**Hand-over after the visit: enclosed belt-driven linear axis, 900 mm stroke**

The customer builds pick-and-place machines and wants to stop making slides in-house. They would order a finished axis, motor fitted, from our catalogue. I expect 300 a year, built to order.

**Work**
- Lying flat: 40 kg at 5 m/s², its centre over the table and up to 100 mm above it.
- Upright: 12 kg, held when power is off.
- Thrust 350 N continuous, 1,050 N peak. Top speed 2,600 mm/s. Repeatability 0.05 mm.
- 20 strokes a minute, 16 hours a day, 250 days a year, for five years.
- An overrun at either end must not damage it.

**Room**
- 1,800 mm long, 160 mm high, 35 kg at most (two people lift it).
- 150 mm wide along the stroke. The last 400 mm at the motor end may be 330 mm wide.

**What it meets**
- Frame: M6 screws from below on two lines 70 mm apart. The frame stops 300 mm short of the motor end.
- Tooling: two rows 84 mm apart, each with M6 at 40 and 80 mm either side of a 6 mm dowel.
- Their stock servo: 230 V, 1 kW, 3,000 rpm, 3.18 N·m (9.55 peak), absolute encoder, optional 8 N·m brake. It is 100 mm square and 216 mm long, with a 95 mm pilot, four M8 on a 115 mm circle and a 19 x 55 mm shaft that takes 686 N radially.
- End and home signals at 24 V. All leads must unplug.

**Surroundings**
Dry hall with falling dust and chips, no coolant; IP30. Greasing must not need dismantling.

**Money**
List price about €3,900 with motor, so it must cost us under €2,100.

**Our side**
We machine and assemble linear units. There is €8,000 for special tooling, and one fitter builds each axis with hand tools.

## Design

**What the work asks of the drive**

I allow 3.4 kg for the carriage. Lying flat, 43.4 kg at 5 m/s² needs 217 N. Upright, 15.4 kg x (9.81 + 5) needs 228 N. Both are under the 350 N asked for. Reaching 2,600 mm/s within 900 mm takes at least 2.6²/0.9 = 7.5 m/s², or 326 N plus the spinning parts, so that is work for the peak rating. The duty adds up to 24 million strokes, or 21,600 km.

**From 3,000 rpm to 2.6 m/s**

Driven directly, the belt pulley would need about 52 mm of travel per turn. That is a 16.6 mm pulley, smaller than the motor's own shaft. I take 32 teeth of 5 mm pitch, 160 mm per turn, behind a 3:1 reduction. Speed is 1,000 rpm x 160 mm = 2,667 mm/s. Thrust is 3.18 x 3 / 0.02546 m = 375 N, or about 352 N after 6% for belts, seals and strip. Peak is about 1,058 N.

**Where the motor goes**

A planetary gearbox on the drive shaft, with the motor behind it, sticks out sideways. Body and motor alone take 110 + 216 = 326 mm, so any gearbox breaks the 330 mm limit, and it is dear. A motor above or below the body adds 100 mm to a 138 mm axis and breaks the height limit. So the motor lies crosswise beyond the drive block and turns the shaft through a short belt in a box on the side. That end is 295 mm wide.

**The side reduction**

Pulleys of 20 and 60 teeth stand 146.5 mm apart on a 500 mm belt, 40 mm wide. Peak torque pulls 9.55 / 0.0159 = 600 N. Each run is set to 310 N, just over half of that, so neither goes slack. The motor shaft then carries 605 N, and about 620 N at peak torque, of its 686 N.

A 15 mm aluminium gear plate joins motor and drive block. The motor slides 3 mm each way in slots, and a jack screw tensions the belt and holds it while the fitter tightens four screws. They thread into a steel plate inside the box.

**The main belt and its shaft**

The steel-corded belt is 50 mm wide. Each run is set to 1,100 N, above peak thrust, so the load never meets slack. With the table near the drive pulley, the short run takes nearly all of the thrust. One belt end then sees about 2,110 N, and the two runs together about 3,170 N.

The drive shaft runs in a 6005 on the box side and a 6004 on the far side. At the set tension the two belts nearly cancel at the 6005, and the 6004 carries about 1,560 N. At the 3,170 N peak the 22 mm seat bends with about 86 N·m, or 98 MPa with the keyway taken off. Stainless 303 yields at about twice that. But the shaft turns under this load, so fatigue at the keyway governs. That must be worked out before release, and a stronger steel chosen if 303 falls short.

Each belt end lies in a bed of twelve grooves, open to view from above, and a yoke screws down on both. I estimate that the teeth hold 1,900 N and friction over 1,000 N more; the squeezed belt relaxes, so this needs a pull test on one that has been clamped for some time.

**One rail in a closed profile**

Two 20 mm rails with the belt between them need 44 + 50 + 44 = 138 mm before walls, and sensors add 13.5 mm. That breaks the 150 mm limit. Smaller rails might just fit, but the second one must still be paid for and lined up. One 20 mm rail carries two blocks 166 mm apart. Accelerating the load, 200 N acts 162 mm above the belt and adds about 200 N to a block. A load centred over the table's end adds about 340 N more, and one over its side gives 20 N·m of roll, shared by two blocks. All three are small for this size, rated at over 17 kN and about 270 N·m a block.

The body is an aluminium extrusion. One die gives rail bed, belt return, nut slots and screw ports together, and it is where the tooling money goes. The section is about 3,100 mm², so 1,220 mm weighs about 10 kg. The same section in steel would add 19 kg and break the 35 kg limit.

**Keeping chips out**

Bellows folding to an eighth of the stroke need 112 mm at each end. In a full overrun only 92 mm are left between the table and the axis's idler end, so the axis would have to grow, and chips would lodge in the folds. A 0.2 mm magnetic stainless strip needs no such room. It covers the 44 mm slot, is held by magnets, and arches through the table over two acetal bars. Sprung deflectors lay it back and wipe it.

**Running out of stroke**

A limit sensor trips 2 mm past each end. The yoke meets a polyurethane buffer 15 mm later, and the end block after 16 mm more. Full braking over those 31 mm takes 1,050 x 0.031 = 33 J, and the buffer about 30 J. At 1,500 mm/s the load carries 49 J, which leaves 14 J for the spinning parts. So within the last 110 mm at each end the drive must slow the table to 1,500 mm/s or less.

**How 300 a year are made**

End blocks, aluminium plates, yoke and table are milled, since no casting tool pays at this number. Pulleys are cut from toothed bar, then bored and turned. Shafts are turned and ground. Covers, flag and bracket are laser cut, and folded where needed. Motor, rail, guide blocks, bearings, belts, sensors and sockets are bought.

**Leads and grease**

No lead moves, except the one that the rail clamp will need for upright use. Three slotted sensors sit on the far side, their leads in a covered slot. Power, encoder and sensor leads end in three keyed sockets on one bracket. A nipple on each side of the table feeds one guide block through its own sealed way.

**Order of building**

1. Fit magnets, nuts and rail, then guide blocks and block plate. Its screws are tightened through the slot, with the blocks on the rail.
2. Bolt on both end blocks. Lead the belt round by hand from their open ends, lay in its ends and fit the yoke.
3. Tension the belt with two screws at the idler end, then close the covers.
4. Fit the reduction, table, strip, deflectors, flag, sensors and sockets.

To change the short belt, the fitter takes off the box cover and the motor pulley's end cap and slackens the motor. The guide blocks' screws are reached only with table and yoke off.

**Check against the brief**

The model still has the polyurethane buffers; it lacks the hydraulic shock absorbers, the extra length they need, and the rail clamp with its lead.

- Stroke: met, 900 mm, with 17 mm to the buffer at each end.
- 40 kg flat and 12 kg upright: met, 217 and 228 N against 350 N.
- Holding upright: missed if a belt breaks. The brake option holds about 940 N against 151 N, but it acts through both belts, so a broken belt drops the load. Before release for upright use the carriage needs a spring-closed clamp that grips the rail itself whenever power is off, as it must be before anyone reaches under the load; its room, cost and moving lead have to be worked out.
- Thrust: not shown. The sums give 352 N and 1,058 N, but the margin is under 1% and the 6% for losses is a guess, so measure the losses. Above 6.6% the reduction must grow, which the top speed allows by 2.5% at most; beyond that the buyer must be asked for a stronger servo.
- Speed: met only in the middle. From rest, 43.4 kg at peak thrust needs at least 2.6² / (2 x 24.2) = 0.14 m to reach 2,600 mm/s, and as much to stop, so that speed holds over 620 mm at most. At 5 m/s² the table reaches only about 2,100 mm/s in mid-stroke.
- Repeatability: to be tested.
- Five years: met by calculation for the shaft bearings at the set belt tension. The idler's 6003 bearings at 1,100 N each reach (6.37/1.1)³ million turns, or 31,000 km; the 6004 reaches about 42,000 km. The drive shaft's fatigue strength is still open. Belts, strip and guide are to be tested.
- Overrun: missed. At full speed the load carries 147 J, far more than buffer and drive can take. Up to 1,500 mm/s they stop it by calculation, but only with the drive braking; the buffer's 30 J alone do not stop 49 J. Before release, hydraulic shock absorbers must replace the buffers and stop the table from full speed even with the motor still pushing; their size and cost have to be worked out, and they lengthen the axis, which has 205 mm to spare.
- Size: met as drawn, 1,595 mm long over screw heads, 143 mm high, 127 mm wide along the stroke and 295 mm at the motor end. The wide part takes 331 mm of its 400 mm, without plugs. Check it again with the plugs, the shock absorbers and the rail clamp's lead in place.
- Mass: 31.3 kg as drawn, from adding up the pieces; weigh the first one. Another 205 mm of body and rail would add 1.7 + 0.5 = 2.2 kg. That leaves about 1.5 kg of the 35 kg for shock absorbers and rail clamp, so their weight must be checked before they are chosen.
- Frame, tooling and motor fits: met, with slots 70 mm apart, tool rows 84 mm apart and the servo's own flange pattern. Twelve M6 slot nuts for the frame, six for each line, must still be added to the parts list and packed with the axis; they enter the slots from below, at the body's idler end. The box hangs 5 mm below the body, which works only because the frame stops short of it.
- IP30: the gap under the table is 2 mm against the 2.5 mm probe; to be tested. It does not keep out water.
- Signals, unplugging and greasing: met, with three 24 V sensors, three sockets and two outside nipples. The rail clamp's lead must get a plug too.
- Tooling and cost: not costed. The belt reduction, single rail, extrusion and bar-stock pulleys serve them, but the die must be priced against €8,000, and the whole axis, with shock absorbers and rail clamp, against €2,100 before release.
- One fitter with hand tools: to be tried on the first axis, since bearings and dowels are press fits.

design.py (build123d, millimetres) builds the pieces and their assembly, and ends with product, the parts list, where each made piece names the folder of its shop programs. Its other words: bodies: what moves as one, the first standing still; joins: how the copies of a body hold; joints: a tree, each at 0 in the pose drawn; flexible: thin and springy; stops: copies that meet at the end of a range; couples: gears, screws, belts and cables; springs: their two ends; cables: drawn only; order: each copy with the way it comes from, and how far; show: about six seconds of the product at work; stands: false if it is held, hung or bolted down; mounted: what a wall, door or bench holds; bends: pressed aside as the other moves; in_place: wound, tied or threaded where it sits; carries: the load of its use; yearly: how many are made in a year; spec: the ratings, loads, sizes and flows of such a product; drives: what moves each axis; tools: tool points with their payload; tolerances: datums, sizes and fits that matter, by piece. Part 1 of 3:

FILE: design.py
"""Enclosed belt axis, size 110: 900 mm stroke, 1 kW servo, 3:1 belt reduction on the side."""

from math import asin, atan2, cos, degrees, hypot, pi, radians, sin, sqrt, tan

from build123d import *

# x runs from the idler end to the motor. Heights count from the body's underside.

# ---------------------------------------------------------------- shop sizes
PITCH = {3: 0.5, 4: 0.7, 5: 0.8, 6: 1.0, 8: 1.25}
CORE = {3: 2.5, 4: 3.3, 5: 4.2, 6: 5.0, 8: 6.8}
CLEAR = {3: 3.4, 4: 4.5, 5: 5.5, 6: 6.6, 8: 9.0}
CAP_SEAT = {5: 9.5, 6: 11.0}
CAP_HEAD = {3: (5.5, 2.5), 4: (7, 3), 5: (8.5, 4), 6: (10, 5), 8: (13, 6)}  # diameter, key
BUTTON_HEAD = {3: (5.7, 2), 4: (7.6, 2.5), 6: (10.5, 4), 8: (14, 5)}
SUNK_HEAD = 2.24  # ISO 10642, times the thread
LEAD_IN = 0.5
SLIP = 0.02  # off a shaft that is pushed in by hand
PRESS, TIGHT = 0.02, 0.01  # off a hole that holds its dowel; on a journal
REAM_ROOM = 1.5  # reamed depth under a dowel
KEY, KEY_IN_SHAFT, KEY_IN_HUB = 6, 3.5, 2.8  # DIN 6885
SET_SCREW_L = 8  # M6, in the keyed pulleys; in the drive pulley they end well under the belt's teeth
IDLER_BEARING = (17, 35, 10, 22.8)  # 6003: bore, outside, width, inner ring
FAR_BEARING = (20, 42, 12, 27)  # 6004
NEAR_BEARING = (25, 47, 12, 32)  # 6005

UP, DOWN = Rot(0, 0, 0), Rot(180, 0, 0)
FRONT, BACK = Rot(90, 0, 0), Rot(-90, 0, 0)
LEFT, RIGHT = Rot(0, -90, 0), Rot(0, 90, 0)
HALF_TURN = Rot(0, 0, 180)
SIDES = (-1, 1)
STANDING = (Align.CENTER, Align.CENTER, Align.MIN)
HANGING = (Align.CENTER, Align.CENTER, Align.MAX)

# ---------------------------------------------------------------- body
WIDTH, HEIGHT, EDGE_R = 110, 108, 3
SIDE = WIDTH / 2
BODY_X, BODY_L = 110, 1220
AXIS_Z = 50  # of all three shafts
SLOT_8 = (8.5, 3, 14.5, 9, 28)  # T-slot for size 8 nuts: mouth, lip, chamber, depth, length of the entry
SLOT_6 = (6, 2, 10, 6, 20)  # T-slot for size 6 nuts
SENSOR_SLOT_Z, CABLE_SLOT_Z, FOOT_SLOT_Z = 83, 60, 20
SIDE_SLOTS = [(SENSOR_SLOT_Z, SLOT_6, (0, BODY_L)), (CABLE_SLOT_Z, SLOT_8, (BODY_L,)), (FOOT_SLOT_Z, SLOT_8, (0,))]  # height, size, ends with an entry
BASE_SLOT_Y = 35
ENTRY_R, SLOT_R = 3.5, 0.5  # the entries' corners are rounded for the cutter
TOP_SLOT = 44
WEB_Z, RAIL_Z, SHOULDER = 34, 35, (4, 3)  # top of the web, rail seat, datum shoulder
SEAT_Y = -12  # free edge of the rail seat
CARRIAGE_ROOM = [(TOP_SLOT / 2, HEIGHT + 5), (TOP_SLOT / 2, 103.5), (43, 103.5), (43, 91), (46, 91), (46, 70.5), (43, 70.5),
                 (43, 49.5), (51, 49.5), (51, 30.5), (44, 30.5), (44, 37.5), (29, 37.5), (29, WEB_Z)]
RETURN_ROOM = [(29, 27.5), (29, 13.5), (25, 13.5), (25, 4), (20, 4), (20, 13.5), (10, 13.5), (10, 4)]  # for the belt's lower run
SIDE_VOIDS = [(10.5, 12, 37.75, 18), (6.5, 6.5, 48.5, 6.5)]  # wide, high, y, z
TOP_PORT, LOW_PORT, PORT_SLIT, PORT_THREAD = (47.5, 99), (15, 9), 2.5, 18  # M6 screw ports
PORTS = [(s * y, z) for y, z in (TOP_PORT, LOW_PORT) for s in SIDES]
END_DOWELS = [(s * 37.5, 31) for s in SIDES]
DOWEL_D, DOWEL_L, DOWEL_SLOT = 6, 16, 1
DOWEL_HOLE = DOWEL_L / 2 + REAM_ROOM
MAGNET_Y, MAGNET_W, MAGNET_T, MAGNET_PLAY = 26, 4, 1.5, 0.1

# ---------------------------------------------------------------- guide: HGR20 rail, HGH20CA blocks
RAIL_L, RAIL_W, RAIL_H, RAIL_PITCH, RAIL_GRIP = BODY_L - 4, 20, 17.5, 60, 9
RAIL_FLANK = [(10, 0), (10, 4), (7.5, 6.5), (7.5, 10), (10, 12.5), (10, 15), (8, RAIL_H)]
RAIL_HOLES = [k * RAIL_PITCH for k in range(-10, 11)]
BLOCK_W, BLOCK_L, BLOCK_STEEL, BLOCK_H, BLOCK_CLEAR = 44, 77.5, 50.5, 30, 4.6
BLOCK_HOLES = [(a * 18, b * 16) for a in SIDES for b in SIDES]
BLOCK_THREAD, BLOCK_PORT = 6, -30
BLOCK_X = 83

# ---------------------------------------------------------------- belts and pulleys: AT5
BELT_PITCH, CORD, BELT_BAND, BELT_TOOTH = 5, 0.61, 1.5, 1.2  # CORD: pitch line over the pulley's tips
TOOTH_TIP, TOOTH_ROOT = 2.5, 3.6
GROOVE_FLOOR, GROOVE_DEPTH, GROOVE_FLANK = 2.7, 1.25, 25
MAIN_TEETH, MOTOR_TEETH, WHEEL_TEETH = 32, 20, 60
MAIN_R, MOTOR_R, WHEEL_R = (teeth * BELT_PITCH / 2 / pi for teeth in (MAIN_TEETH, MOTOR_TEETH, WHEEL_TEETH))
MAIN_BELT_W, SHORT_BELT_W = 50, 40
MAIN_PULLEY_W, SHORT_PULLEY_W = MAIN_BELT_W + 3, SHORT_BELT_W + 3
CENTRES = 146.5  # for a belt 500 long
FLANGE_D, FLANGE_BORE, FLANGE_T, FLANGE_CIRCLE, FLANGE_THREAD = 56, 31, 1.5, 41, 8
FLANGE_HOLES = [(FLANGE_CIRCLE / 2 * cos(radians(a)), FLANGE_CIRCLE / 2 * sin(radians(a))) for a in (60, 180, 300)]
PULLEY_BORE, WHEEL_BORE = 22, 20
PULLEY_SET_SCREWS, PULLEY_SPOT = [MAIN_PULLEY_W / 2 + s * 12 for s in SIDES], (7, 1.5)  # both on the key; diameter and depth of their spot faces
WHEEL_HOLE_D, WHEEL_HUB, WHEEL_HUB_L, WHEEL_RECESS = 18, 40, 18, (30, 6)
WHEEL_L, WHEEL_SET_Z = WHEEL_HUB_L + SHORT_PULLEY_W, 12.5  # one set screw on the key, one at right angles
WHEEL_HOLES = [(30 * cos(radians(a)), 30 * sin(radians(a))) for a in range(30, 360, 60)]
IDLER_FLOAT = 0.2  # of the outer rings behind the flanges
IDLER_SEAT = IDLER_BEARING[2] + IDLER_FLOAT
IDLER_PRESS = 0.03  # P6, for bearings with C3 play: the warm aluminium must still grip their turning outer rings
IDLER_BORE = IDLER_BEARING[1] - IDLER_PRESS

# ---------------------------------------------------------------- end blocks; x from the face on the body
COVER_T = 3
IDLER_L, DRIVE_L = BODY_X - COVER_T, 117
IDLER_AT, DRIVE_AT = 55, 60
IDLER_X, DRIVE_X = BODY_X - IDLER_AT, BODY_X + BODY_L + DRIVE_AT
TIE_GRIP = 45
COVER_SCREWS = [(s * y, z) for y, z in ((37, 98), (27, 10)) for s in SIDES]
COVER_PINS = [(s * 41, 20) for s in SIDES]
COVER_THREAD, PIN_D, PIN_L = 11, 5, 8
CLAMP_L, CLAMP_T, CLAMP_THREAD = 22, 3, 8.5  # thread depth
CLAMP_HOLES = [s * 16.5 for s in SIDES]
BUFFER_Z, BUFFER_D, BUFFER_L, BUFFER_STUD, BUFFER_STROKE = 93, 20, 40, 10, 16
PLATE_L, PLATE_H, PLATE_T, PLATE_R, PLATE_PROUD, PLATE_Z, PLATE_PLAY = 104, 90, 12, 5, 3, 1, 0.2
PLATE_Y = SIDE + PLATE_PROUD - PLATE_T
PLATE_SCREWS = [(a * 37.5, b * 28) for a in SIDES for b in SIDES]  # about the axle
PLATE_GRIP, PLATE_SEAT, PLATE_THREAD, PLATE_EDGE = 8, 16, 14, 1
TAKE_UP, WINDOW_D, BELT_WAY_W, ROOM_W, ROOM_R = 10, 62, 57.5, 62, 8.5  # the belt clears the corners when it runs at a flange
AXLE_FLATS, AXLE_SLOT_DEPTH, AXLE_PLAY, AXLE_FLAT_L = 14, 5, 0.1, 5.5
AXLE_L = 2 * (PLATE_Y + AXLE_SLOT_DEPTH - 0.2)
AXLE_SLOT = (TAKE_UP + IDLER_BEARING[0] + 9, AXLE_FLATS + AXLE_PLAY, 4.5)  # length, width, corners
TENSION_Y, TENSION_SEAT, TENSION_L = 37, 7, 55  # at this length the screws' thread spans the whole take-up
CLIP_GROOVE, CLIP_W, CLIP_T = 16.2, 1.1, 1  # DIN 471, 17
CLIP_Z = MAIN_PULLEY_W / 2 - IDLER_FLOAT + 0.1
IDLER_SPACER = (IDLER_BEARING[0] + 0.1, 22, MAIN_PULLEY_W - 2 * IDLER_SEAT)  # bore, outside, length

# ---------------------------------------------------------------- drive shaft; z from the body's middle toward the box
NEAR_PILOT = 3  # the near bearing stands so far out of the block and centres the gear plate
NEAR_Z, FAR_Z, WHEEL_Z = SIDE + NEAR_PILOT - NEAR_BEARING[2], -47, 81
WHEEL_FROM, WHEEL_TO = WHEEL_Z - WHEEL_HUB_L, WHEEL_Z + SHORT_PULLEY_W - WHEEL_RECESS[1]  # the ends of its bore
SHAFT_COLLAR, SHAFT_DRAW, SHAFT_THREAD = 30, 0.5, 14  # SHAFT_DRAW: room for the end screws to draw up
SHAFT_STEPS = [(FAR_BEARING[0] + TIGHT, FAR_Z + SHAFT_DRAW, FAR_Z + FAR_BEARING[2] + SHAFT_DRAW),
               (PULLEY_BORE - SLIP, FAR_Z + FAR_BEARING[2] + SHAFT_DRAW, MAIN_PULLEY_W / 2 + SHAFT_DRAW),
               (NEAR_BEARING[0] + TIGHT, MAIN_PULLEY_W / 2 + SHAFT_DRAW, SIDE + NEAR_PILOT),
               (SHAFT_COLLAR, SIDE + NEAR_PILOT, WHEEL_FROM),
               (WHEEL_BORE - SLIP, WHEEL_FROM, WHEEL_TO - SHAFT_DRAW)]  # diameter, from, to
LONG_KEY, SHORT_KEY = 50, 16  # the long keys bear with 24 and 26 MPa at peak torque
SHAFT_KEYS = [(PULLEY_BORE, 0, LONG_KEY), (WHEEL_BORE, (WHEEL_FROM + WHEEL_TO) / 2, LONG_KEY)]  # seat, middle, length
NEAR_SPACER = (NEAR_BEARING[0] + 0.1, 30, NEAR_Z - MAIN_PULLEY_W / 2)
FAR_SPACER = (PULLEY_BORE + 0.1, 27, -FAR_Z - FAR_BEARING[2] - MAIN_PULLEY_W / 2)
SHAFT_WASHER = (CLEAR[6], 27, 4)
CAP_D, CAP_T, CAP_SPIGOT, CAP_CIRCLE = 64, 3, (37, FAR_BEARING[1] - 0.1, 2), 53
CAP_HOLES = [(CAP_CIRCLE / 2 * sin(radians(a)), CAP_CIRCLE / 2 * cos(radians(a))) for a in (0, 120, 240)]
EARTH_AT = (34, 12)

# ---------------------------------------------------------------- reduction box; x, y from the drive shaft
BOX_L, BOX_H, BOX_D, BOX_T, BOX_R, BOX_GAP, BOX_PLAY = 262, 110, 76, 1.5, 1.5, 0.2, 0.5
BOX_X = BOX_L / 2 - DRIVE_AT
LIFT = BOX_H / 2 - AXIS_Z  # the box hangs so far below the body
GEAR_L, GEAR_H, GEAR_T, GEAR_R = BOX_L - 2 * (BOX_T + BOX_PLAY), BOX_H - 2 * (BOX_T + BOX_PLAY), 15, 3
GEAR_SCREWS = [(a * 42, b * 28) for a in SIDES for b in SIDES]
GEAR_DOWEL, GEAR_BORE, GEAR_SEAT = (42, 0), FAR_BEARING[1], NEAR_PILOT + 0.1
POSTS = [(x, s * 23) for x in (57, 193) for s in SIDES]
POST_L, POST_AF, POST_STUD, POST_THREAD = 60, 7, 6, 7.5
MOTOR_SQUARE, MOTOR_PILOT, MOTOR_PILOT_H, MOTOR_CIRCLE = 100, 95, 3, 115  # the standard 100 frame servo flange
MOTOR_FLANGE, MOTOR_WAIST, MOTOR_BODY, MOTOR_L = 20, 78, 182, 216
MOTOR_FLAT, MOTOR_BEVEL, MOTOR_CAP_BEVEL = 34, 4, 1  # half the flat between the corner reliefs, and the bevels along it
MOTOR_SHAFT_D, MOTOR_SHAFT_L, MOTOR_SHOULDER = 19, 55, (24, 4)
ROTOR = (44, 40, 120, 170)  # diameter, from, to, end of the rear journal
LEAD_HOUSING = (40, 50, 14, (8, 163))  # long, high, proud, middle
MOTOR_HOLES = [(a * MOTOR_CIRCLE / sqrt(8), b * MOTOR_CIRCLE / sqrt(8)) for a in SIDES for b in SIDES]
MOTOR_SHIFT, PILOT_RECESS, MOTOR_WINDOW = 6, (MOTOR_PILOT + 0.2, MOTOR_PILOT_H + 0.5), 54
NUT_PLATE, NUT_PLATE_T, NUT_PLATE_NOTCH, NUT_PLATE_R = (98, 100), 8, (76, 62), 4
JACK_X, JACK_Z, JACK_LUG = 194, GEAR_T + NUT_PLATE_T / 2, (6, 20, NUT_PLATE_T)  # the lug that the jack screw's head bears on
PINION_Z, PINION_KEY_Z = WHEEL_Z - SIDE, 15  # from the motor's flange
PINION_HUB, PINION_HUB_L, PINION_SLOT = 25, PINION_Z - MOTOR_SHOULDER[1], 20
CLAMP_RING_D, CLAMP_RING_W, CLAMP_RING_SLIT, CLAMP_RING_Z = 45, 15, 2, 5
CLAMP_RING_SCREW = ((PINION_HUB + CLAMP_RING_D) / 4, 5, CLAMP_RING_W / 2)  # under its head
PINION_FLANGE, PINION_CAP_T, PINION_CAP_SEAT = 38, 2, (12, 11)
PINION_PILOT = (MOTOR_SHAFT_D - 0.1, PINION_Z + SHORT_PULLEY_W - MOTOR_SHAFT_L - 1)
PULLEY_COLLAR = (PINION_HUB + 0.05, PINION_FLANGE, PINION_Z - CLAMP_RING_Z - CLAMP_RING_W)

# ---------------------------------------------------------------- carriage; x from its middle
TABLE_X = 725
TABLE_L, TABLE_W, TABLE_T, TABLE_R, TABLE_Z = 290, 104, 28, 3, HEIGHT + 2
TOOL_ROW, TOOL_PITCH, TOOL_THREAD, TOOL_DOWEL_DEPTH = 42, 40, 12, 8
TOOL_HOLES = [(k * TOOL_PITCH, s * TOOL_ROW) for k in (-2, -1, 1, 2) for s in SIDES]
TOOL_DOWELS = [(0, s * TOOL_ROW) for s in SIDES]
LID_W, LID_T, LID_DEPTH, LID_PLAY, LID_R = 66, 1.5, 3.5, 0.3, 3.5
END_WALL, TAB_SPAN, MID_TAB_X, MID_TAB_L = 20, 97, -20, 16
END_WALL_X = (TABLE_L - END_WALL) / 2
LID_SCREWS = [(x, s * TOOL_ROW) for x in (-END_WALL_X, MID_TAB_X, END_WALL_X) for s in SIDES]
SMALL_THREAD = 8  # M3 and M4
FLAG_HOLES, FLAG_Z, NIPPLE_Z, NIPPLE_L, NIPPLE_SUNK = [s * 13 for s in SIDES], 13, 7, 7, 2
CHANNEL_W, CHANNEL_R, BRIDGE_H, BRIDGE_FLAT, BRIDGE_END = 62, 5.5, 10, 29, 71
NECK_L, NECK_W, NECK_H, NECK_PLAY = 140, 40, 15, 0.5  # down through the body's slot
TABLE_SCREWS, TABLE_GRIP = [(a * 38, b * 12) for a in SIDES for b in SIDES], 6.5
TABLE_DOWELS = [(s * 62, 0) for s in SIDES]
STRIP_W, STRIP_T, STRIP_R, STRIP_SLOPE = 60, 0.2, 200, 11  # the arch that it springs into, at 100 MPa
STRIP_HOLE_X = [BODY_X - CLAMP_L / 2 - TABLE_X, BODY_X + BODY_L + CLAMP_L / 2 - TABLE_X]
STRIP_END, STRIP_PULL = 9, 3  # past the screws; length of the slots that let it be pulled flat
BAR_T, BAR_R, BAR_SUNK = 5, 2, 0.5
SLIDE_BAR, SLIDE_BAR_X = (12, 54, 12), 22.5  # long, wide, screws
BAR_FLOOR, BAR_POCKET = 6, (SLIDE_BAR[0] + 0.2, CHANNEL_W, 3.5)
END_NOTCH = (81, 5)  # width and depth; in an overrun the end wall passes over the strip clamp
DEFLECTOR_POCKET, DEFLECTOR_PLAY, DEFLECTOR_H = (10.4, LID_W, 3.5), 0.2, 22  # long, wide, corners
DEFLECTOR = (DEFLECTOR_POCKET[0] - 2 * DEFLECTOR_PLAY, DEFLECTOR_POCKET[1] - 2 * DEFLECTOR_PLAY, DEFLECTOR_POCKET[2] - DEFLECTOR_PLAY)
DEFLECTOR_X = TABLE_L / 2 - END_WALL - DEFLECTOR_POCKET[0] / 2
SPRING_Y, SPRING_SEAT = 22, (6.5, 6.5)  # diameter and depth
SPRING_WIRE, SPRING_D, SPRING_COILS, SPRING_FREE = 0.5, 6, 6, 17  # 3.4 N each as fitted
SPRING_Z = HEIGHT + STRIP_T + DEFLECTOR_H - SPRING_SEAT[1]
SPRING_FITTED = TABLE_Z + TABLE_T - LID_DEPTH - SPRING_Z
STRIP_RISE = TABLE_Z + BAR_FLOOR + BAR_T - HEIGHT
NIPPLE_THREAD, GREASE_FEED, GREASE_FEED_D = NIPPLE_SUNK + NIPPLE_L + 2, 15, 3.4

YOKE_L, YOKE_W, YOKE_H, YOKE_Z = 254, TOP_SLOT - 2, 26.8, 76.2  # it goes in through the slot
NECK_SEAT = TABLE_Z - NECK_H - YOKE_Z
YOKE_SCREWS, YOKE_GRIP = [(a * 50, b * 12) for a in SIDES for b in SIDES], 10
YOKE_DOWELS = [(s * 26, -s * 8) for s in SIDES]
STRIKE_X = YOKE_L / 2 - (BUFFER_L - BUFFER_STROKE)  # the face that meets a buffer
BUFFER_POCKET_W, BUFFER_POCKET_FLOOR, BUFFER_POCKET_R = 30, 3.8, 4.5  # room for it to bulge
BLOCK_PLATE_L, BLOCK_PLATE_W, BLOCK_PLATE_H, BLOCK_ROOM, BLOCK_GRIP = 252, 64, 31, 1, 2.8
BLOCK_SEAT = YOKE_Z - RAIL_Z - BLOCK_H  # thickness over the blocks
BLOCK_SCREWS = [(s * BLOCK_X + x, y) for s in SIDES for x, y in BLOCK_HOLES]
BELT_END, GRIP_TEETH, GRIP_FLANK, GRIP_DEPTH, BELT_SQUEEZE = 60, 12, 30, 1.4, 0.15  # the toothed beds for the belt's ends
GRIP_GROOVES = [BELT_END + (k + 0.5) * BELT_PITCH for k in range(GRIP_TEETH)]
BED_FROM, BED_TO, BED_DEPTH = BELT_END - 0.5, BELT_END + GRIP_TEETH * BELT_PITCH + 0.6, BELT_BAND - BELT_SQUEEZE
GATE_W, GATE_DEPTH, GATE_RELIEF = MAIN_BELT_W + 1, 3.2, 2.5  # centres the belt where it leaves a bed
GREASE_X, GREASE_D, GREASE_GROOVE = BLOCK_X + BLOCK_PORT, 3, 1.5
GREASE_WAYS = [((0, s * GREASE_FEED), (s * GREASE_X, 0)) for s in SIDES]  # from each nipple to its own block
GREASE_RUN, GREASE_ANGLE = hypot(GREASE_X, GREASE_FEED), -degrees(atan2(GREASE_FEED, GREASE_X))
SEAL_CORD, SEAL_DEPTH, SEAL_GROOVE, FEED_SEAL_D, OVAL_SEAL_W = 1.5, 1.15, 2, 7, 7  # O-rings, squeezed 23%

# The stroke lies in the middle of the body. Past each end of it follow a limit sensor, the buffer, and the yoke's end on the end block.
STROKE, LIMIT_GAP = 900, 2
STROKE_ENDS = [BODY_X + BODY_L / 2 + s * STROKE / 2 - TABLE_X for s in SIDES]
TRAVEL = [BODY_X + BUFFER_L + STRIKE_X - TABLE_X, BODY_X + BODY_L - BUFFER_L - STRIKE_X - TABLE_X]  # from buffer to buffer

# ---------------------------------------------------------------- sensors and sockets, on the far side
FLAG_L, FLAG_T, FLAG_TOP, FLAG_JOG, FLAG_DROP, FLAG_ANGLE = 40, 2, 6, 8, 32, 45
FLAG_NOTCH = (10, 5)  # for the grease gun: its width, and how far it runs down the slant
SENSOR_BODY, SENSOR_FOOT, SENSOR_GAP, SENSOR_TAB = (6.4, 13.5, 22), 8, (5, 9), (26, 3, 7)
FLAG_OUT = SIDE + (SENSOR_BODY[1] - TABLE_W - FLAG_T) / 2  # to the middle of the forks
SENSOR_HOLES = [s * 9.5 for s in SIDES]
LIMIT_X = [TABLE_X + end + s * (LIMIT_GAP + FLAG_L / 2) for s, end in zip(SIDES, STROKE_ENDS)]
SENSOR_X = [LIMIT_X[0], LIMIT_X[1] - 50, LIMIT_X[1]]  # limit, home, limit
BRACKET_X, BRACKET_T, BRACKET_FOOT, BRACKET_LEG, BRACKET_Z, BRACKET_R, BRACKET_BEVEL = 1280, 3, 46, 80, (4, 76), 4, (34, 22)
BRACKET_SCREWS = [-36, -18]
POWER_SOCKET, SIGNAL_SOCKET = (20, 26, 23, 24), (16, 20, 16, 19)  # thread, flange, barrel, nut
POWER_AT, ENCODER_AT, SENSORS_AT = (28, 20), (64, 40), (28, CABLE_SLOT_Z)  # out from the body, and height; 40 apart, for spanner and fingers
SOCKETS = [(POWER_SOCKET, POWER_AT, 10, -90), (SIGNAL_SOCKET, ENCODER_AT, 7, 0), (SIGNAL_SOCKET, SENSORS_AT, 7, 90)]  # size, place, width and way of the slot for its lead
SOCKET_BACK, SOCKET_PLAY, SOCKET_FLAT, LOCKNUT_T = 36, 0.5, 1, 3
SLOT_COVER_X, SLOT_COVER_L, SLOT_COVER_T, SLOT_COVER_BARB = 305, 830, 1, 0.4
EARTH_WASHER, LUG_T = (4.3, 8, 0.5), 0.8


# ---------------------------------------------------------------- features
def spots(facing, points):
    """Places for holes and screws on a face that looks the given way."""
    return Locations(*[Pos(*point) * facing for point in points])


def drilled(d, depth):
    Cylinder(d / 2, depth, align=HANGING, mode=Mode.SUBTRACT)


def tapped(size, depth):
    """A blind thread, with two pitches of its core hole under it."""
    drilled(size, depth)
    drilled(CORE[size], depth + 2 * PITCH[size])


def bored(d, depth):
    """A seat with its lead-in."""
    drilled(d, depth)
    Cone(d / 2, d / 2 + LEAD_IN, LEAD_IN, align=HANGING, mode=Mode.SUBTRACT)


def counterbored(size, seat, seat_depth, depth):
    drilled(CLEAR[size], depth)
    drilled(seat, seat_depth)


def dowel_pair(facing, points, rotation=0, d=DOWEL_D, depth=DOWEL_HOLE):
    """A reamed hole that locates, and a short slot in line with it that clocks."""
    with spots(facing, points[:1]):
        bored(d, depth)
    with BuildSketch(Plane(Pos(*points[1]) * facing)) as slot:
        SlotCenterToCenter(DOWEL_SLOT, d, rotation=rotation)
    extrude(slot.sketch, -depth, mode=Mode.SUBTRACT)


def grease_ways():
    """The middle of each grease channel, with x along it."""
    return [Location(((x0 + x1) / 2, (y0 + y1) / 2), GREASE_ANGLE) for (x0, y0), (x1, y1) in GREASE_WAYS]


def mirrored(half):
    """A closed outline from its right half."""
    return half + [(-u, v) for u, v in reversed(half)]


def stepped(steps, ease=LEAD_IN):
    """Half section of a shaft from its steps (diameter, from, to), each outer corner chamfered."""
    points = [(0, steps[0][1])]
    for k, (d, z0, z1) in enumerate(steps):
        rises, falls = k == 0 or steps[k - 1][0] < d, k == len(steps) - 1 or steps[k + 1][0] < d
        points += [(d / 2 - ease, z0), (d / 2, z0 + ease)] if rises else [(d / 2, z0)]
        points += [(d / 2, z1 - ease), (d / 2 - ease, z1)] if falls else [(d / 2, z1)]
    return points + [(0, steps[-1][2])]


def turned(points):
    """A half section in the plane through the axis, for revolve."""
    with BuildSketch(Plane.XZ) as section:
        with BuildLine():
            Polyline(points, close=True)
        make_face()
    return section.sketch


def outline(points, radius=0):
    with BuildSketch() as shape:
        with BuildLine():
            Polyline(points, close=True)
        make_face()
        if radius:
            fillet(shape.vertices(), radius)
    return shape.sketch


def strip_section(points, thickness, radius, plane):
    """Section of bent sheet along its middle line; radius is that of the middle line."""
    with BuildSketch(plane) as section:
        with BuildLine():
            FilletPolyline(points, radius=radius)
        trace(line_width=thickness)
    return section.sketch


def hex_socket(key, top, depth):
    with BuildSketch(Plane.XY.offset(top)) as socket:
        RegularPolygon(key / 2, 6, major_radius=False)
    extrude(socket.sketch, -depth, mode=Mode.SUBTRACT)


def end_section():
    """Outline that body, end blocks and end covers share."""
    with BuildSketch() as section:
        Rectangle(WIDTH, HEIGHT, align=(Align.CENTER, Align.MIN))
        fillet(section.vertices().group_by(Axis.Y)[-1], EDGE_R)
    return section.sketch


def t_slot(size):
    """A T-slot that opens toward +x at the origin."""
    mouth, lip, chamber, depth, _ = size
    half = [(mouth / 2, 2), (mouth / 2, -lip), (chamber / 2, -lip), (chamber / 2, -depth)]
    return outline([(v, u) for u, v in mirrored(half)], SLOT_R)


# ---------------------------------------------------------------- frame
def body_section():
    """The extrusion, with the rail seat as milled."""
    with BuildSketch() as section:
        add(end_section())
        add(outline(mirrored(CARRIAGE_ROOM), 1), mode=Mode.SUBTRACT)
        add(outline(mirrored(RETURN_ROOM), 1), mode=Mode.SUBTRACT)
        shoulder_w, shoulder_h = SHOULDER
        with Locations((SEAT_Y, WEB_Z)):
            Rectangle(RAIL_W / 2 - SEAT_Y, RAIL_Z - WEB_Z, align=Align.MIN)
        with Locations((RAIL_W / 2, WEB_Z)):
            Rectangle(shoulder_w, RAIL_Z + shoulder_h - WEB_Z, align=Align.MIN)
        for s in SIDES:
            for z, size, _ in SIDE_SLOTS:
                with Locations(Location((s * SIDE, z), 90 - 90 * s)):
                    add(t_slot(size), mode=Mode.SUBTRACT)
            with Locations(Location((s * BASE_SLOT_Y, 0), -90)):
                add(t_slot(SLOT_8), mode=Mode.SUBTRACT)
            for wide, high, y, z in SIDE_VOIDS:
                with Locations((s * y, z)):
                    RectangleRounded(wide, high, 2, mode=Mode.SUBTRACT)
            with Locations((s * MAGNET_Y, HEIGHT)):
                Rectangle(MAGNET_W + 2 * MAGNET_PLAY, 2 * (MAGNET_T + MAGNET_PLAY), mode=Mode.SUBTRACT)
            for (y, z), opens in ((TOP_PORT, 90 + 90 * s), (LOW_PORT, 90)):
                with Locations(Location((s * y, z), opens)):
                    Circle(CORE[6] / 2, mode=Mode.SUBTRACT)
                    Rectangle(6, PORT_SLIT, align=(Align.MIN, Align.CENTER), mode=Mode.SUBTRACT)
    return section.sketch


def make_body():
    with BuildPart() as body:
        extrude(Plane.YZ * body_section(), BODY_L)
        for s in SIDES:  # entries for the slot nuts
            for z, (_, lip, chamber, _, entry), ends in SIDE_SLOTS:
                with BuildSketch(Plane.XZ.offset(-s * SIDE)):
                    with Locations(*[(x, z) for x in ends]):
                        RectangleRounded(2 * entry, chamber, ENTRY_R)
                extrude(amount=s * (lip + SLOT_R), mode=Mode.SUBTRACT)
        _, lip, chamber, _, entry = SLOT_8
        with BuildSketch():
            with Locations(*[(0, s * BASE_SLOT_Y) for s in SIDES]):
                RectangleRounded(2 * entry, chamber, ENTRY_R)
        extrude(amount=lip + SLOT_R, mode=Mode.SUBTRACT)
        with spots(UP, [(BODY_L / 2 + x, 0, RAIL_Z) for x in RAIL_HOLES]):
            drilled(5, RAIL_Z - RETURN_ROOM[0][1])
        for x, facing in ((0, LEFT), (BODY_L, RIGHT)):
            with spots(facing, [(x, y, z) for y, z in PORTS]):
                drilled(6, PORT_THREAD)
            with spots(facing, [(x, y, z) for y, z in END_DOWELS]):
                bored(DOWEL_D - PRESS, DOWEL_HOLE)
    return body.part


def end_block(length):
    """What both end blocks have: tie screws, dowels, and the threads for cover, strip clamp and buffer."""
    with BuildPart() as block:
        extrude(Plane.YZ * end_section(), length)
        with spots(RIGHT, [(length, y, z) for y, z in PORTS]):
            counterbored(6, CAP_SEAT[6], length - TIE_GRIP, length)
        with spots(RIGHT, [(length, y, z) for y, z in COVER_SCREWS]):
            tapped(6, COVER_THREAD)
        with spots(RIGHT, [(length, y, z) for y, z in COVER_PINS]):
            bored(PIN_D - PRESS, PIN_L - COVER_T + REAM_ROOM)
        dowel_pair(LEFT, [(0, y, z) for y, z in END_DOWELS], 90)
        with spots(LEFT, [(0, 0, BUFFER_Z)]):
            tapped(6, BUFFER_STUD + 2)
        with spots(UP, [(CLAMP_L / 2, y, HEIGHT) for y in CLAMP_HOLES]):
            tapped(4, CLAMP_THREAD)
    return block.part


def make_idler_block():
    with BuildPart() as block:
        add(end_block(IDLER_L))
        for s in SIDES:  # recesses for the side plates, open to the end and the underside
            with BuildSketch(Plane.XZ.offset(-s * SIDE)):
                with Locations((IDLER_AT - PLATE_L / 2 - PLATE_PLAY, PLATE_Z + PLATE_H + PLATE_PLAY)):
                    RectangleRounded(2 * PLATE_L, 2 * PLATE_H, PLATE_R + PLATE_PLAY, align=(Align.MIN, Align.MAX))
            extrude(amount=s * (SIDE - PLATE_Y), mode=Mode.SUBTRACT)
            with spots(BACK if s > 0 else FRONT, [(IDLER_AT + x, s * PLATE_Y, AXIS_Z + z) for x, z in PLATE_SCREWS]):
                tapped(8, PLATE_THREAD)
        with BuildSketch(Plane.XZ):  # window for the pulley and its take-up
            with Locations((IDLER_AT, AXIS_Z)):
                SlotCenterToCenter(TAKE_UP, WINDOW_D)
        extrude(amount=SIDE, both=True, mode=Mode.SUBTRACT)
        with BuildSketch(Plane.YZ):  # way for both runs of the belt, open behind the cover so that it can be led round by hand
            with Locations((0, AXIS_Z)):
                RectangleRounded(BELT_WAY_W, WINDOW_D, ROOM_R)
        extrude(amount=IDLER_L, mode=Mode.SUBTRACT)
        with spots(RIGHT, [(IDLER_L, s * TENSION_Y, AXIS_Z) for s in SIDES]):
            counterbored(6, CAP_SEAT[6], TENSION_SEAT, IDLER_L - IDLER_AT)
    return block.part


def make_drive_block():
    with BuildPart() as block:
        add(end_block(DRIVE_L))
        with BuildSketch(Plane.YZ):  # room for pulley and belt
            with Locations((0, AXIS_Z)):
                RectangleRounded(ROOM_W, WINDOW_D, ROOM_R)
        extrude(amount=DRIVE_L, mode=Mode.SUBTRACT)
        with spots(FRONT, [(DRIVE_AT, -SIDE, AXIS_Z)]):  # both bearing seats, H7 and in line
            bored(NEAR_BEARING[1], SIDE - NEAR_Z)
        with spots(BACK, [(DRIVE_AT, SIDE, AXIS_Z)]):
            bored(FAR_BEARING[1], WIDTH)
        with spots(FRONT, [(DRIVE_AT + x, -SIDE, AXIS_Z + z) for x, z in GEAR_SCREWS]):
            tapped(8, PLATE_THREAD)
        with spots(FRONT, [(DRIVE_AT + GEAR_DOWEL[0], -SIDE, AXIS_Z + GEAR_DOWEL[1])]):
            bored(DOWEL_D - PRESS, DOWEL_HOLE)
        with spots(BACK, [(DRIVE_AT + x, SIDE, AXIS_Z - z) for x, z in CAP_HOLES] + [(EARTH_AT[0], SIDE, EARTH_AT[1])]):
            tapped(4, CLAMP_THREAD)
    return block.part


def make_side_plate():
    """Origin on its inner face, at the axle; it fits either side."""
    with BuildPart() as plate:
        with BuildSketch():
            with Locations((0, PLATE_Z + PLATE_H / 2 - AXIS_Z)):
                RectangleRounded(PLATE_L, PLATE_H, PLATE_R)
        extrude(amount=PLATE_T)
        chamfer(plate.edges().group_by(Axis.Z)[-1], PLATE_EDGE)
        with spots(UP, [(x, y, PLATE_T) for x, y in PLATE_SCREWS]):
            counterbored(8, PLATE_SEAT, PLATE_T - PLATE_GRIP, PLATE_T)
        with BuildSketch():  # the axle's flats slide in here
            RectangleRounded(*AXLE_SLOT)
        extrude(amount=AXLE_SLOT_DEPTH, mode=Mode.SUBTRACT)
    return plate.part


def make_end_cover():
    with BuildPart() as cover:
        extrude(end_section(), COVER_T)
        with Locations(*COVER_SCREWS):
            Hole(CLEAR[6] / 2)
        with Locations(*COVER_PINS):
            Hole(CLEAR[5] / 2)
    return cover.part


def make_strip_clamp():
    with BuildPart() as clamp:
        with BuildSketch():
            RectangleRounded(CLAMP_L, STRIP_W, 1)
            with Locations(*[(0, y) for y in CLAMP_HOLES]):
                Circle(CLEAR[4] / 2, mode=Mode.SUBTRACT)
        extrude(amount=CLAMP_T)
    return clamp.part


def strip_line():
    """Corners of the strip's middle line: flat on the body, and arched over the outer edges of the two slide bars."""
    low, edge = STRIP_T / 2, SLIDE_BAR_X + SLIDE_BAR[0] / 2 - BAR_R
    centre = STRIP_RISE - BAR_R - sqrt((STRIP_R - low - BAR_R) ** 2 - edge**2)
    apex = centre + STRIP_R / cos(radians(STRIP_SLOPE))
    foot = (apex - low) / tan(radians(STRIP_SLOPE))
    return [(STRIP_HOLE_X[0] - STRIP_END, low), (-foot, low), (0, apex), (foot, low), (STRIP_HOLE_X[1] + STRIP_END, low)]


def make_dust_strip():
    with BuildPart() as strip:
        extrude(strip_section(strip_line(), STRIP_T, STRIP_R, Plane.XZ), STRIP_W / 2, both=True)
        with BuildSketch():
            with Locations(*[(x, y) for x in STRIP_HOLE_X for y in CLAMP_HOLES]):
                SlotCenterToCenter(STRIP_PULL, CLEAR[4])
        extrude(amount=STRIP_T, mode=Mode.SUBTRACT)
    return strip.part


# ---------------------------------------------------------------- pulleys and shafts, axis along z
def pulley_tips(teeth):
    return teeth * BELT_PITCH / pi - 2 * CORD


def toothed(teeth):
    """Section of AT5 pulley bar, with a tooth on +x."""
    floor, tall = pulley_tips(teeth) / 2 - GROOVE_DEPTH, GROOVE_DEPTH + 0.2
    half = [(GROOVE_FLOOR / 2, 0), (GROOVE_FLOOR / 2 + tall * tan(radians(GROOVE_FLANK)), tall)]
    groove = outline([(v, u) for u, v in mirrored(half)])
    with BuildSketch() as section:
        Circle(pulley_tips(teeth) / 2)
        with PolarLocations(floor, teeth, 180 / teeth):
            add(groove, mode=Mode.SUBTRACT)
    return section.sketch


def keyed_bore(d, width):
    """A reamed bore with its keyway on +x, from z = 0 up."""
    for facing, z in ((DOWN, 0), (UP, width)):
        with spots(facing, [(0, 0, z)]):
            bored(d, width)
    Box(d / 2 + KEY_IN_HUB, KEY, width, align=(Align.MIN, Align.CENTER, Align.MIN), mode=Mode.SUBTRACT)


def flange_threads():
    for facing, z in ((DOWN, 0), (UP, MAIN_PULLEY_W)):
        with spots(facing, [(x, y, z) for x, y in FLANGE_HOLES]):
            tapped(3, FLANGE_THREAD)


def keyway(d, middle, length):
    with BuildSketch(Plane.YZ.offset(d / 2 - KEY_IN_SHAFT)) as slot:
        with Locations((0, middle)):
            SlotOverall(length, KEY, rotation=90)
    extrude(slot.sketch, KEY, mode=Mode.SUBTRACT)


def make_drive_pulley():
    with BuildPart() as pulley:
        extrude(toothed(MAIN_TEETH), MAIN_PULLEY_W)
        keyed_bore(PULLEY_BORE, MAIN_PULLEY_W)
        flange_threads()
        with spots(RIGHT, [(pulley_tips(MAIN_TEETH) / 2, 0, z) for z in PULLEY_SET_SCREWS]):
            drilled(*PULLEY_SPOT)
            drilled(6, pulley_tips(MAIN_TEETH) / 2)
    return pulley.part


def make_idler_pulley():
    with BuildPart() as pulley:
        extrude(toothed(MAIN_TEETH), MAIN_PULLEY_W)
        Hole(FLANGE_BORE / 2)
        for facing, z in ((DOWN, 0), (UP, MAIN_PULLEY_W)):
            with spots(facing, [(0, 0, z)]):
                bored(IDLER_BORE, IDLER_SEAT)
        flange_threads()
    return pulley.part


def make_reduction_pulley():
    with BuildPart() as pulley:
        Cylinder(WHEEL_HUB / 2, WHEEL_HUB_L, align=STANDING)
        extrude(Plane.XY.offset(WHEEL_HUB_L) * toothed(WHEEL_TEETH), SHORT_PULLEY_W)
        keyed_bore(WHEEL_BORE, WHEEL_L)
        with spots(UP, [(0, 0, WHEEL_L)]):  # for the washer and its screw
            bored(*WHEEL_RECESS)
        for facing, at in ((RIGHT, (WHEEL_HUB / 2, 0)), (BACK, (0, WHEEL_HUB / 2))):
            with spots(facing, [(*at, WHEEL_SET_Z)]):
                drilled(6, WHEEL_HUB / 2)
        with Locations(*WHEEL_HOLES):
            Hole(WHEEL_HOLE_D / 2)
    return pulley.part


def make_motor_pulley():
    """The clamp ring closes its slotted hub on the shaft. The key lies in that slot, so the wall under the teeth is whole."""
    with BuildPart() as pulley:
        Cylinder((PINION_HUB - SLIP) / 2, PINION_HUB_L, align=STANDING)
        extrude(Plane.XY.offset(PINION_HUB_L) * toothed(MOTOR_TEETH), SHORT_PULLEY_W)
        for facing, z in ((DOWN, 0), (UP, PINION_HUB_L + SHORT_PULLEY_W)):
            with spots(facing, [(0, 0, z)]):
                bored(MOTOR_SHAFT_D, PINION_HUB_L + SHORT_PULLEY_W)
        Box(2 * PINION_HUB, KEY, PINION_SLOT, align=STANDING, mode=Mode.SUBTRACT)
    return pulley.part


def make_pulley_flange():
    with BuildPart() as flange:
        with BuildSketch():
            Circle(FLANGE_D / 2)
            Circle(FLANGE_BORE / 2, mode=Mode.SUBTRACT)
            with Locations(*FLANGE_HOLES):
                Circle(CLEAR[3] / 2, mode=Mode.SUBTRACT)
        extrude(amount=FLANGE_T)
    return flange.part


def make_drive_shaft():
    with BuildPart() as shaft:
        revolve(turned(stepped(SHAFT_STEPS)))
        for seat in SHAFT_KEYS:
            keyway(*seat)
        for facing, z in ((DOWN, SHAFT_STEPS[0][1]), (UP, SHAFT_STEPS[-1][2])):
            with spots(facing, [(0, 0, z)]):
                tapped(6, SHAFT_THREAD)
    return shaft.part


def make_idler_axle():
    d = IDLER_BEARING[0]
    with BuildPart() as axle:
        revolve(turned(stepped([(d, -AXLE_L / 2, AXLE_L / 2)])))
        with BuildSketch(Plane.XZ):  # circlip grooves
            with Locations(*[(CLIP_GROOVE / 2, s * (CLIP_Z + CLIP_W / 2)) for s in SIDES]):
                Rectangle(d, CLIP_W, align=(Align.MIN, Align.CENTER))
        revolve(mode=Mode.SUBTRACT)
        with Locations(*[(0, a * (AXLE_FLATS + d) / 2, b * AXLE_L / 2) for a in SIDES for b in SIDES]):
            Box(d, d, 2 * AXLE_FLAT_L, mode=Mode.SUBTRACT)
        with spots(RIGHT, [(d / 2, 0, s * TENSION_Y) for s in SIDES]):
            drilled(6, d)
    return axle.part


def ring(bore, outside, length):
    with BuildPart() as part:
        Cylinder(outside / 2, length, align=STANDING)
        Hole(bore / 2)
    return part.part


def make_idler_spacer():
    return ring(*IDLER_SPACER)


def make_near_spacer():
    return ring(*NEAR_SPACER)


def make_far_spacer():
    return ring(*FAR_SPACER)


def make_shaft_washer():
    return ring(*SHAFT_WASHER)


def make_pulley_collar():
    """The motor pulley's inner flange, between its teeth and the clamp ring."""
    return ring(*PULLEY_COLLAR)


def make_pulley_cap():
    """Draws the motor pulley up, and is its outer flange."""
    with BuildPart() as cap:
        Cylinder(PINION_FLANGE / 2, PINION_CAP_T, align=STANDING)
        Cylinder(PINION_PILOT[0] / 2, PINION_PILOT[1], align=HANGING)
        with spots(UP, [(0, 0, PINION_CAP_T)]):
            counterbored(6, *PINION_CAP_SEAT, PINION_CAP_T + PINION_PILOT[1])
    return cap.part


def make_bearing_cap():
    with BuildPart() as cap:
        Cylinder(CAP_D / 2, CAP_T, align=STANDING)
        Cylinder(CAP_SPIGOT[1] / 2, CAP_SPIGOT[2], align=HANGING)
        drilled(CAP_SPIGOT[0], CAP_SPIGOT[2])
        with Locations(*CAP_HOLES):
            Hole(CLEAR[4] / 2)
    return cap.part


# ---------------------------------------------------------------- reduction box
def make_gear_plate():
    """Origin on the drive shaft, at the face that lies on the drive block."""
    with BuildPart() as plate:
        with BuildSketch():
            with Locations((BOX_X, 0)):
                RectangleRounded(GEAR_L, GEAR_H, GEAR_R)
            Circle(GEAR_BORE / 2, mode=Mode.SUBTRACT)
            with Locations((CENTRES, 0)):
                SlotCenterToCenter(MOTOR_SHIFT, MOTOR_WINDOW, mode=Mode.SUBTRACT)
            with Locations(*[(CENTRES + x, y) for x, y in MOTOR_HOLES]):
                SlotCenterToCenter(MOTOR_SHIFT, CLEAR[8], mode=Mode.SUBTRACT)
        extrude(amount=GEAR_T)
        with Locations((JACK_X - JACK_LUG[0] / 2, 0, GEAR_T)):  # lug for the jack screw
            Box(*JACK_LUG, align=STANDING)
        with spots(RIGHT, [(JACK_X, 0, JACK_Z)]):
            drilled(CLEAR[4], JACK_LUG[0])
        with BuildSketch():  # the motor's pilot slides in here
            with Locations((CENTRES, 0)):
                SlotCenterToCenter(MOTOR_SHIFT, PILOT_RECESS[0])
        extrude(amount=PILOT_RECESS[1], mode=Mode.SUBTRACT)
        with spots(DOWN, [(0, 0, 0)]):
            bored(NEAR_BEARING[1], GEAR_SEAT)
        with spots(DOWN, [(*GEAR_DOWEL, 0)]):
            bored(DOWEL_D, DOWEL_HOLE)
        with spots(UP, [(x, y, GEAR_T) for x, y in GEAR_SCREWS]):
            counterbored(8, PLATE_SEAT, GEAR_T - PLATE_GRIP, GEAR_T)
        with spots(UP, [(x, y, GEAR_T) for x, y in POSTS]):
            tapped(4, POST_THREAD)
    return plate.part


def motor_plate_corners():
    (long, high), (waist, notch) = NUT_PLATE, NUT_PLATE_NOTCH
    quarter = [(long / 2, high / 2), (long / 2, notch / 2), (waist / 2, notch / 2)]
    return mirrored(quarter + [(x, -y) for x, y in reversed(quarter)])


def make_motor_plate():
    """The nut for the motor's four screws, and for the jack screw that draws the motor along its slots. Its notches clear the posts."""
    with BuildPart() as plate:
        extrude(outline(motor_plate_corners(), NUT_PLATE_R), NUT_PLATE_T, dir=(0, 0, 1))
        Hole(MOTOR_WINDOW / 2)
        with Locations(*MOTOR_HOLES):
            Hole(8 / 2)
        with spots(RIGHT, [(NUT_PLATE_NOTCH[0] / 2, 0, NUT_PLATE_T / 2)]):
            drilled(4, NUT_PLATE_NOTCH[0] / 2)
    return plate.part


def make_reduction_cover():
    """Origin in the middle of its outer face. The long flanges lap over the short ones."""
    bend = BOX_R + BOX_T
    with BuildPart() as cover:
        for plane, span, length in ((Plane.YZ, BOX_H, BOX_L), (Plane.XZ, BOX_L, BOX_H)):
            channel = mirrored([((span - BOX_T) / 2, BOX_T / 2), ((span - BOX_T) / 2, BOX_D)][::-1])
            extrude(strip_section(channel, BOX_T, BOX_R + BOX_T / 2, plane), length / 2 - bend, both=True)
        with Locations(*[(0, s * (BOX_H - BOX_T) / 2, BOX_D) for s in SIDES]):
            Box(BOX_L, BOX_T, BOX_D - bend - BOX_GAP, align=HANGING)
        with Locations(*[(s * (BOX_L - BOX_T) / 2, 0, BOX_D) for s in SIDES]):
            Box(BOX_T, BOX_H - 2 * (BOX_T + BOX_GAP), BOX_D - bend - BOX_GAP, align=HANGING)
        with Locations(*[(x - BOX_X, y) for x, y in POSTS]):
            Hole(CLEAR[4] / 2)
    return cover.part


# ---------------------------------------------------------------- carriage
def lid_corners(play=0):
    """Outline of the table's cover, with a tab for each of its six screws."""
    edge, tip, wall, end = LID_W / 2 - play, TAB_SPAN / 2 - play, TABLE_L / 2 - END_WALL + play, TABLE_L / 2
    left, right = MID_TAB_X - MID_TAB_L / 2 + play, MID_TAB_X + MID_TAB_L / 2 - play
    side = [(end, tip, 0), (wall, tip, LID_R), (wall, edge, 0), (right, edge, 0), (right, tip, LID_R),
            (left, tip, LID_R), (left, edge, 0), (-wall, edge, 0), (-wall, tip, LID_R), (-end, tip, 0)]
    return side + [(x, -y, r) for x, y, r in reversed(side)]


def lid_outline(play=0):
    with BuildSketch() as shape:
        add(outline([(x, y) for x, y, _ in lid_corners(play)]))
        tips = [Vector(x, y) for x, y, r in lid_corners(play) if r]
        fillet([v for v in shape.vertices() if any((Vector(v) - tip).length < 0.01 for tip in tips)], LID_R)
    return shape.sketch

def make_table():
    """Origin in the middle of its underside, at the root of the neck."""
    inner = TABLE_L / 2 - END_WALL
    with BuildPart() as table:
        with BuildSketch():
            RectangleRounded(TABLE_L, TABLE_W, TABLE_R)
        extrude(amount=TABLE_T)
        Box(NECK_L, NECK_W, NECK_H, align=HANGING)
        extrude(Plane.XY.offset(TABLE_T) * lid_outline(), -LID_DEPTH, mode=Mode.SUBTRACT)
        with BuildSketch(Plane.XY.offset(BRIDGE_H)):  # channel for the strip
            RectangleRounded(2 * inner, CHANNEL_W, CHANNEL_R)
        extrude(amount=TABLE_T, mode=Mode.SUBTRACT)
        with BuildSketch():  # windows through which the strip climbs
            with Locations(*[(s * (inner + BRIDGE_END) / 2, 0) for s in SIDES]):
                RectangleRounded(inner - BRIDGE_END, CHANNEL_W, CHANNEL_R)
        extrude(amount=TABLE_T, mode=Mode.SUBTRACT)
        toe = BRIDGE_FLAT + BRIDGE_H / tan(radians(STRIP_SLOPE))
        for s in SIDES:  # ramps
            ramp = outline([(s * BRIDGE_FLAT, BRIDGE_H), (s * toe, 0), (s * toe, BRIDGE_H)])
            extrude(Plane.XZ * ramp, CHANNEL_W / 2, both=True, mode=Mode.SUBTRACT)
        with BuildSketch():  # notches under the end walls
            with Locations(*[(s * TABLE_L / 2, 0) for s in SIDES]):
                RectangleRounded(2 * (END_WALL + CHANNEL_R), END_NOTCH[0], CHANNEL_R)
        extrude(amount=END_NOTCH[1], mode=Mode.SUBTRACT)
        with BuildSketch():  # guides for the deflectors
            with Locations(*[(s * DEFLECTOR_X, 0) for s in SIDES]):
                RectangleRounded(*DEFLECTOR_POCKET)
        extrude(amount=TABLE_T, mode=Mode.SUBTRACT)
        with spots(UP, [(x, y, TABLE_T) for x, y in TOOL_HOLES]):
            tapped(6, TOOL_THREAD)
        with spots(UP, [(x, y, TABLE_T) for x, y in TOOL_DOWELS]):
            bored(DOWEL_D, TOOL_DOWEL_DEPTH)
        with spots(UP, [(x, y, TABLE_T - LID_DEPTH) for x, y in LID_SCREWS]):
            tapped(3, SMALL_THREAD)
        with BuildSketch(Plane.XY.offset(BAR_FLOOR)):
            with Locations(*[(s * SLIDE_BAR_X, 0) for s in SIDES]):
                RectangleRounded(*BAR_POCKET)
        extrude(amount=BRIDGE_H - BAR_FLOOR, mode=Mode.SUBTRACT)
        with spots(UP, [(a * SLIDE_BAR_X, b * SLIDE_BAR[2], BAR_FLOOR) for a in SIDES for b in SIDES]):
            tapped(3, SMALL_THREAD)
        with spots(UP, [(x, y, BRIDGE_H) for x, y in TABLE_SCREWS]):
            counterbored(6, CAP_SEAT[6], BRIDGE_H + NECK_H - TABLE_GRIP, BRIDGE_H + NECK_H)
        dowel_pair(DOWN, [(x, y, -NECK_H) for x, y in TABLE_DOWELS])
        with spots(DOWN, [(0, s * GREASE_FEED, -NECK_H) for s in SIDES]):  # grease, down to the yoke
            drilled(GREASE_D, NECK_H + NIPPLE_Z)
        for s, facing in zip(SIDES, (FRONT, BACK)):  # the flag goes on either side; each nipple feeds one guide block
            with spots(facing, [(x, s * TABLE_W / 2, FLAG_Z) for x in FLAG_HOLES]):
                tapped(4, SMALL_THREAD)
            with spots(facing, [(0, s * TABLE_W / 2, NIPPLE_Z)]):
                tapped(6, NIPPLE_THREAD)
                drilled(GREASE_FEED_D, TABLE_W / 2 - GREASE_FEED + GREASE_D / 2)
    return table.part


def make_table_cover():
    with BuildPart() as cover:
        extrude(lid_outline(LID_PLAY), LID_T)
        with Locations(*LID_SCREWS):
            Hole(CLEAR[3] / 2)
    return cover.part


def make_slide_bar():
    """An acetal bar for the strip to slide on, its screws sunk under the running face."""
    long, wide, screw_y = SLIDE_BAR
    with BuildPart() as bar:
        Box(long, wide, BAR_T, align=STANDING)
        fillet(bar.edges().filter_by(Axis.Y).group_by(Axis.Z)[-1], BAR_R)
        with Locations(*[(0, s * screw_y, BAR_T) for s in SIDES]):
            CounterSinkHole(CLEAR[3] / 2, SUNK_HEAD * 3 / 2 + BAR_SUNK, counter_sink_angle=90)
    return bar.part


def make_strip_deflector():
    """Floats behind the table's end wall. Two springs press it on the strip, which it lays back on the magnets; its square edge wipes the strip."""
    with BuildPart() as deflector:
        with BuildSketch():
            RectangleRounded(*DEFLECTOR)
        extrude(amount=DEFLECTOR_H)
        with spots(UP, [(0, s * SPRING_Y, DEFLECTOR_H) for s in SIDES]):
            drilled(*SPRING_SEAT)
    return deflector.part


def make_deflector_spring():
    return ring(SPRING_D - 2 * SPRING_WIRE, SPRING_D, SPRING_FITTED)


def make_yoke():
    """Holds both ends of the belt down in their beds, carries the table's neck and meets the buffers. Origin in the middle of its underside."""
    with BuildPart() as yoke:
        Box(YOKE_L, YOKE_W, YOKE_H, align=STANDING)
        with Locations((0, 0, NECK_SEAT)):
            Box(NECK_L + 2 * NECK_PLAY, YOKE_W, YOKE_H, align=STANDING, mode=Mode.SUBTRACT)
        with BuildSketch(Plane.XY.offset(BUFFER_POCKET_FLOOR)):  # the cheeks beside these pockets are the last stop
            with Locations(*[(s * YOKE_L / 2, 0) for s in SIDES]):
                RectangleRounded(YOKE_L - 2 * STRIKE_X, BUFFER_POCKET_W, BUFFER_POCKET_R)
        extrude(amount=YOKE_H, mode=Mode.SUBTRACT)
        with spots(UP, [(x, y, NECK_SEAT) for x, y in YOKE_SCREWS]):
            counterbored(6, CAP_SEAT[6], NECK_SEAT - YOKE_GRIP, NECK_SEAT)
        with spots(DOWN, [(x, y, 0) for x, y in YOKE_DOWELS]):
            bored(DOWEL_D - PRESS, DOWEL_HOLE)
        with spots(UP, [(x, y, NECK_SEAT) for x, y in TABLE_SCREWS]):
            tapped(6, TOOL_THREAD)
        with spots(UP, [(x, y, NECK_SEAT) for x, y in TABLE_DOWELS]):
            bored(DOWEL_D - PRESS, DOWEL_HOLE)
        with spots(UP, [(*feed, NECK_SEAT) for feed, _ in GREASE_WAYS]):  # grease, straight down through an O-ring
            drilled(FEED_SEAL_D, SEAL_DEPTH)
            drilled(GREASE_D, NECK_SEAT)
    return yoke.part


def make_block_plate():
    """A saddle over both guide blocks, with one datum edge for the two. Each end of the belt is laid from above into a toothed bed,
    where all its teeth can be seen through the slot. Origin in the middle of its top face."""
    mouth = TOOTH_TIP + 2 * GRIP_DEPTH * tan(radians(GRIP_FLANK))
    groove = outline(mirrored([(TOOTH_TIP / 2, -GRIP_DEPTH), (mouth / 2, 0)]))
    with BuildPart() as plate:
        Box(BLOCK_PLATE_L, BLOCK_PLATE_W, BLOCK_PLATE_H, align=HANGING)
        with Locations((0, -BLOCK_ROOM / 2, -BLOCK_SEAT)):  # the datum edge is on the side of the rail's shoulder
            Box(BLOCK_PLATE_L, BLOCK_W + BLOCK_ROOM, BLOCK_PLATE_H, align=HANGING, mode=Mode.SUBTRACT)
        with Locations(*[(s * (BED_FROM + BED_TO) / 2, 0, 0) for s in SIDES]):
            Box(BED_TO - BED_FROM, BLOCK_PLATE_W, BED_DEPTH, align=HANGING, mode=Mode.SUBTRACT)
        with BuildSketch(Plane.XZ):
            with Locations(*[(s * x, -BED_DEPTH) for s in SIDES for x in GRIP_GROOVES]):
                add(groove)
        extrude(amount=BLOCK_PLATE_W / 2, both=True, mode=Mode.SUBTRACT)
        with BuildSketch():  # gates, each behind a relief right across that keeps its corners out of the belt
            with Locations(*[(s * BLOCK_PLATE_L / 2, 0) for s in SIDES]):
                Rectangle(BLOCK_PLATE_L - 2 * BED_TO, GATE_W)
            with Locations(*[(s * (BED_TO + GATE_RELIEF / 2), 0) for s in SIDES]):
                Rectangle(GATE_RELIEF, BLOCK_PLATE_W)
        extrude(amount=-GATE_DEPTH, mode=Mode.SUBTRACT)
        with spots(UP, [(x, y, 0) for x, y in BLOCK_SCREWS]):
            counterbored(5, CAP_SEAT[5], BLOCK_SEAT - BLOCK_GRIP, BLOCK_SEAT)
        with spots(UP, [(x, y, 0) for x, y in YOKE_SCREWS]):
            drilled(6, BLOCK_SEAT)
        dowel_pair(UP, [(x, y, 0) for x, y in YOKE_DOWELS], depth=BLOCK_SEAT)
        with BuildSketch():  # an O-ring runs round each grease channel
            with Locations(*grease_ways()):
                SlotCenterToCenter(GREASE_RUN, OVAL_SEAL_W + SEAL_GROOVE)
                SlotCenterToCenter(GREASE_RUN, OVAL_SEAL_W - SEAL_GROOVE, mode=Mode.SUBTRACT)
        extrude(amount=-SEAL_DEPTH, mode=Mode.SUBTRACT)
        with BuildSketch():
            with Locations(*grease_ways()):
                SlotCenterToCenter(GREASE_RUN, GREASE_D)
        extrude(amount=-GREASE_GROOVE, mode=Mode.SUBTRACT)
        with spots(UP, [(*port, 0) for _, port in GREASE_WAYS]):  # down to each block's top port
            drilled(GREASE_D, BLOCK_SEAT)
    return plate.part


def make_sensor_flag():
    """Origin between its screws, on the table's side. The notch between its ears leaves the grease nipple free."""
    inner, outer, slant = FLAG_T / 2, FLAG_OUT + FLAG_T / 2, radians(FLAG_ANGLE)
    notch_w, notch_run = FLAG_NOTCH
    blade = [(outer, -FLAG_JOG - FLAG_OUT / tan(slant)), (outer, -FLAG_DROP)]
    with BuildPart() as flag:
        extrude(strip_section([(inner, FLAG_TOP), (inner, -FLAG_JOG), *blade], FLAG_T, 1.5 * FLAG_T, Plane.YZ), FLAG_L / 2, both=True)
        with Locations(Pos(0, inner + notch_run * sin(slant), -FLAG_JOG - notch_run * cos(slant)) * Rot(FLAG_ANGLE, 0, 0)):
            Box(notch_w, FLAG_L, FLAG_L, align=STANDING, mode=Mode.SUBTRACT)
        with spots(BACK, [(x, FLAG_T, 0) for x in FLAG_HOLES]):
            drilled(CLEAR[4], FLAG_T)
    return flag.part
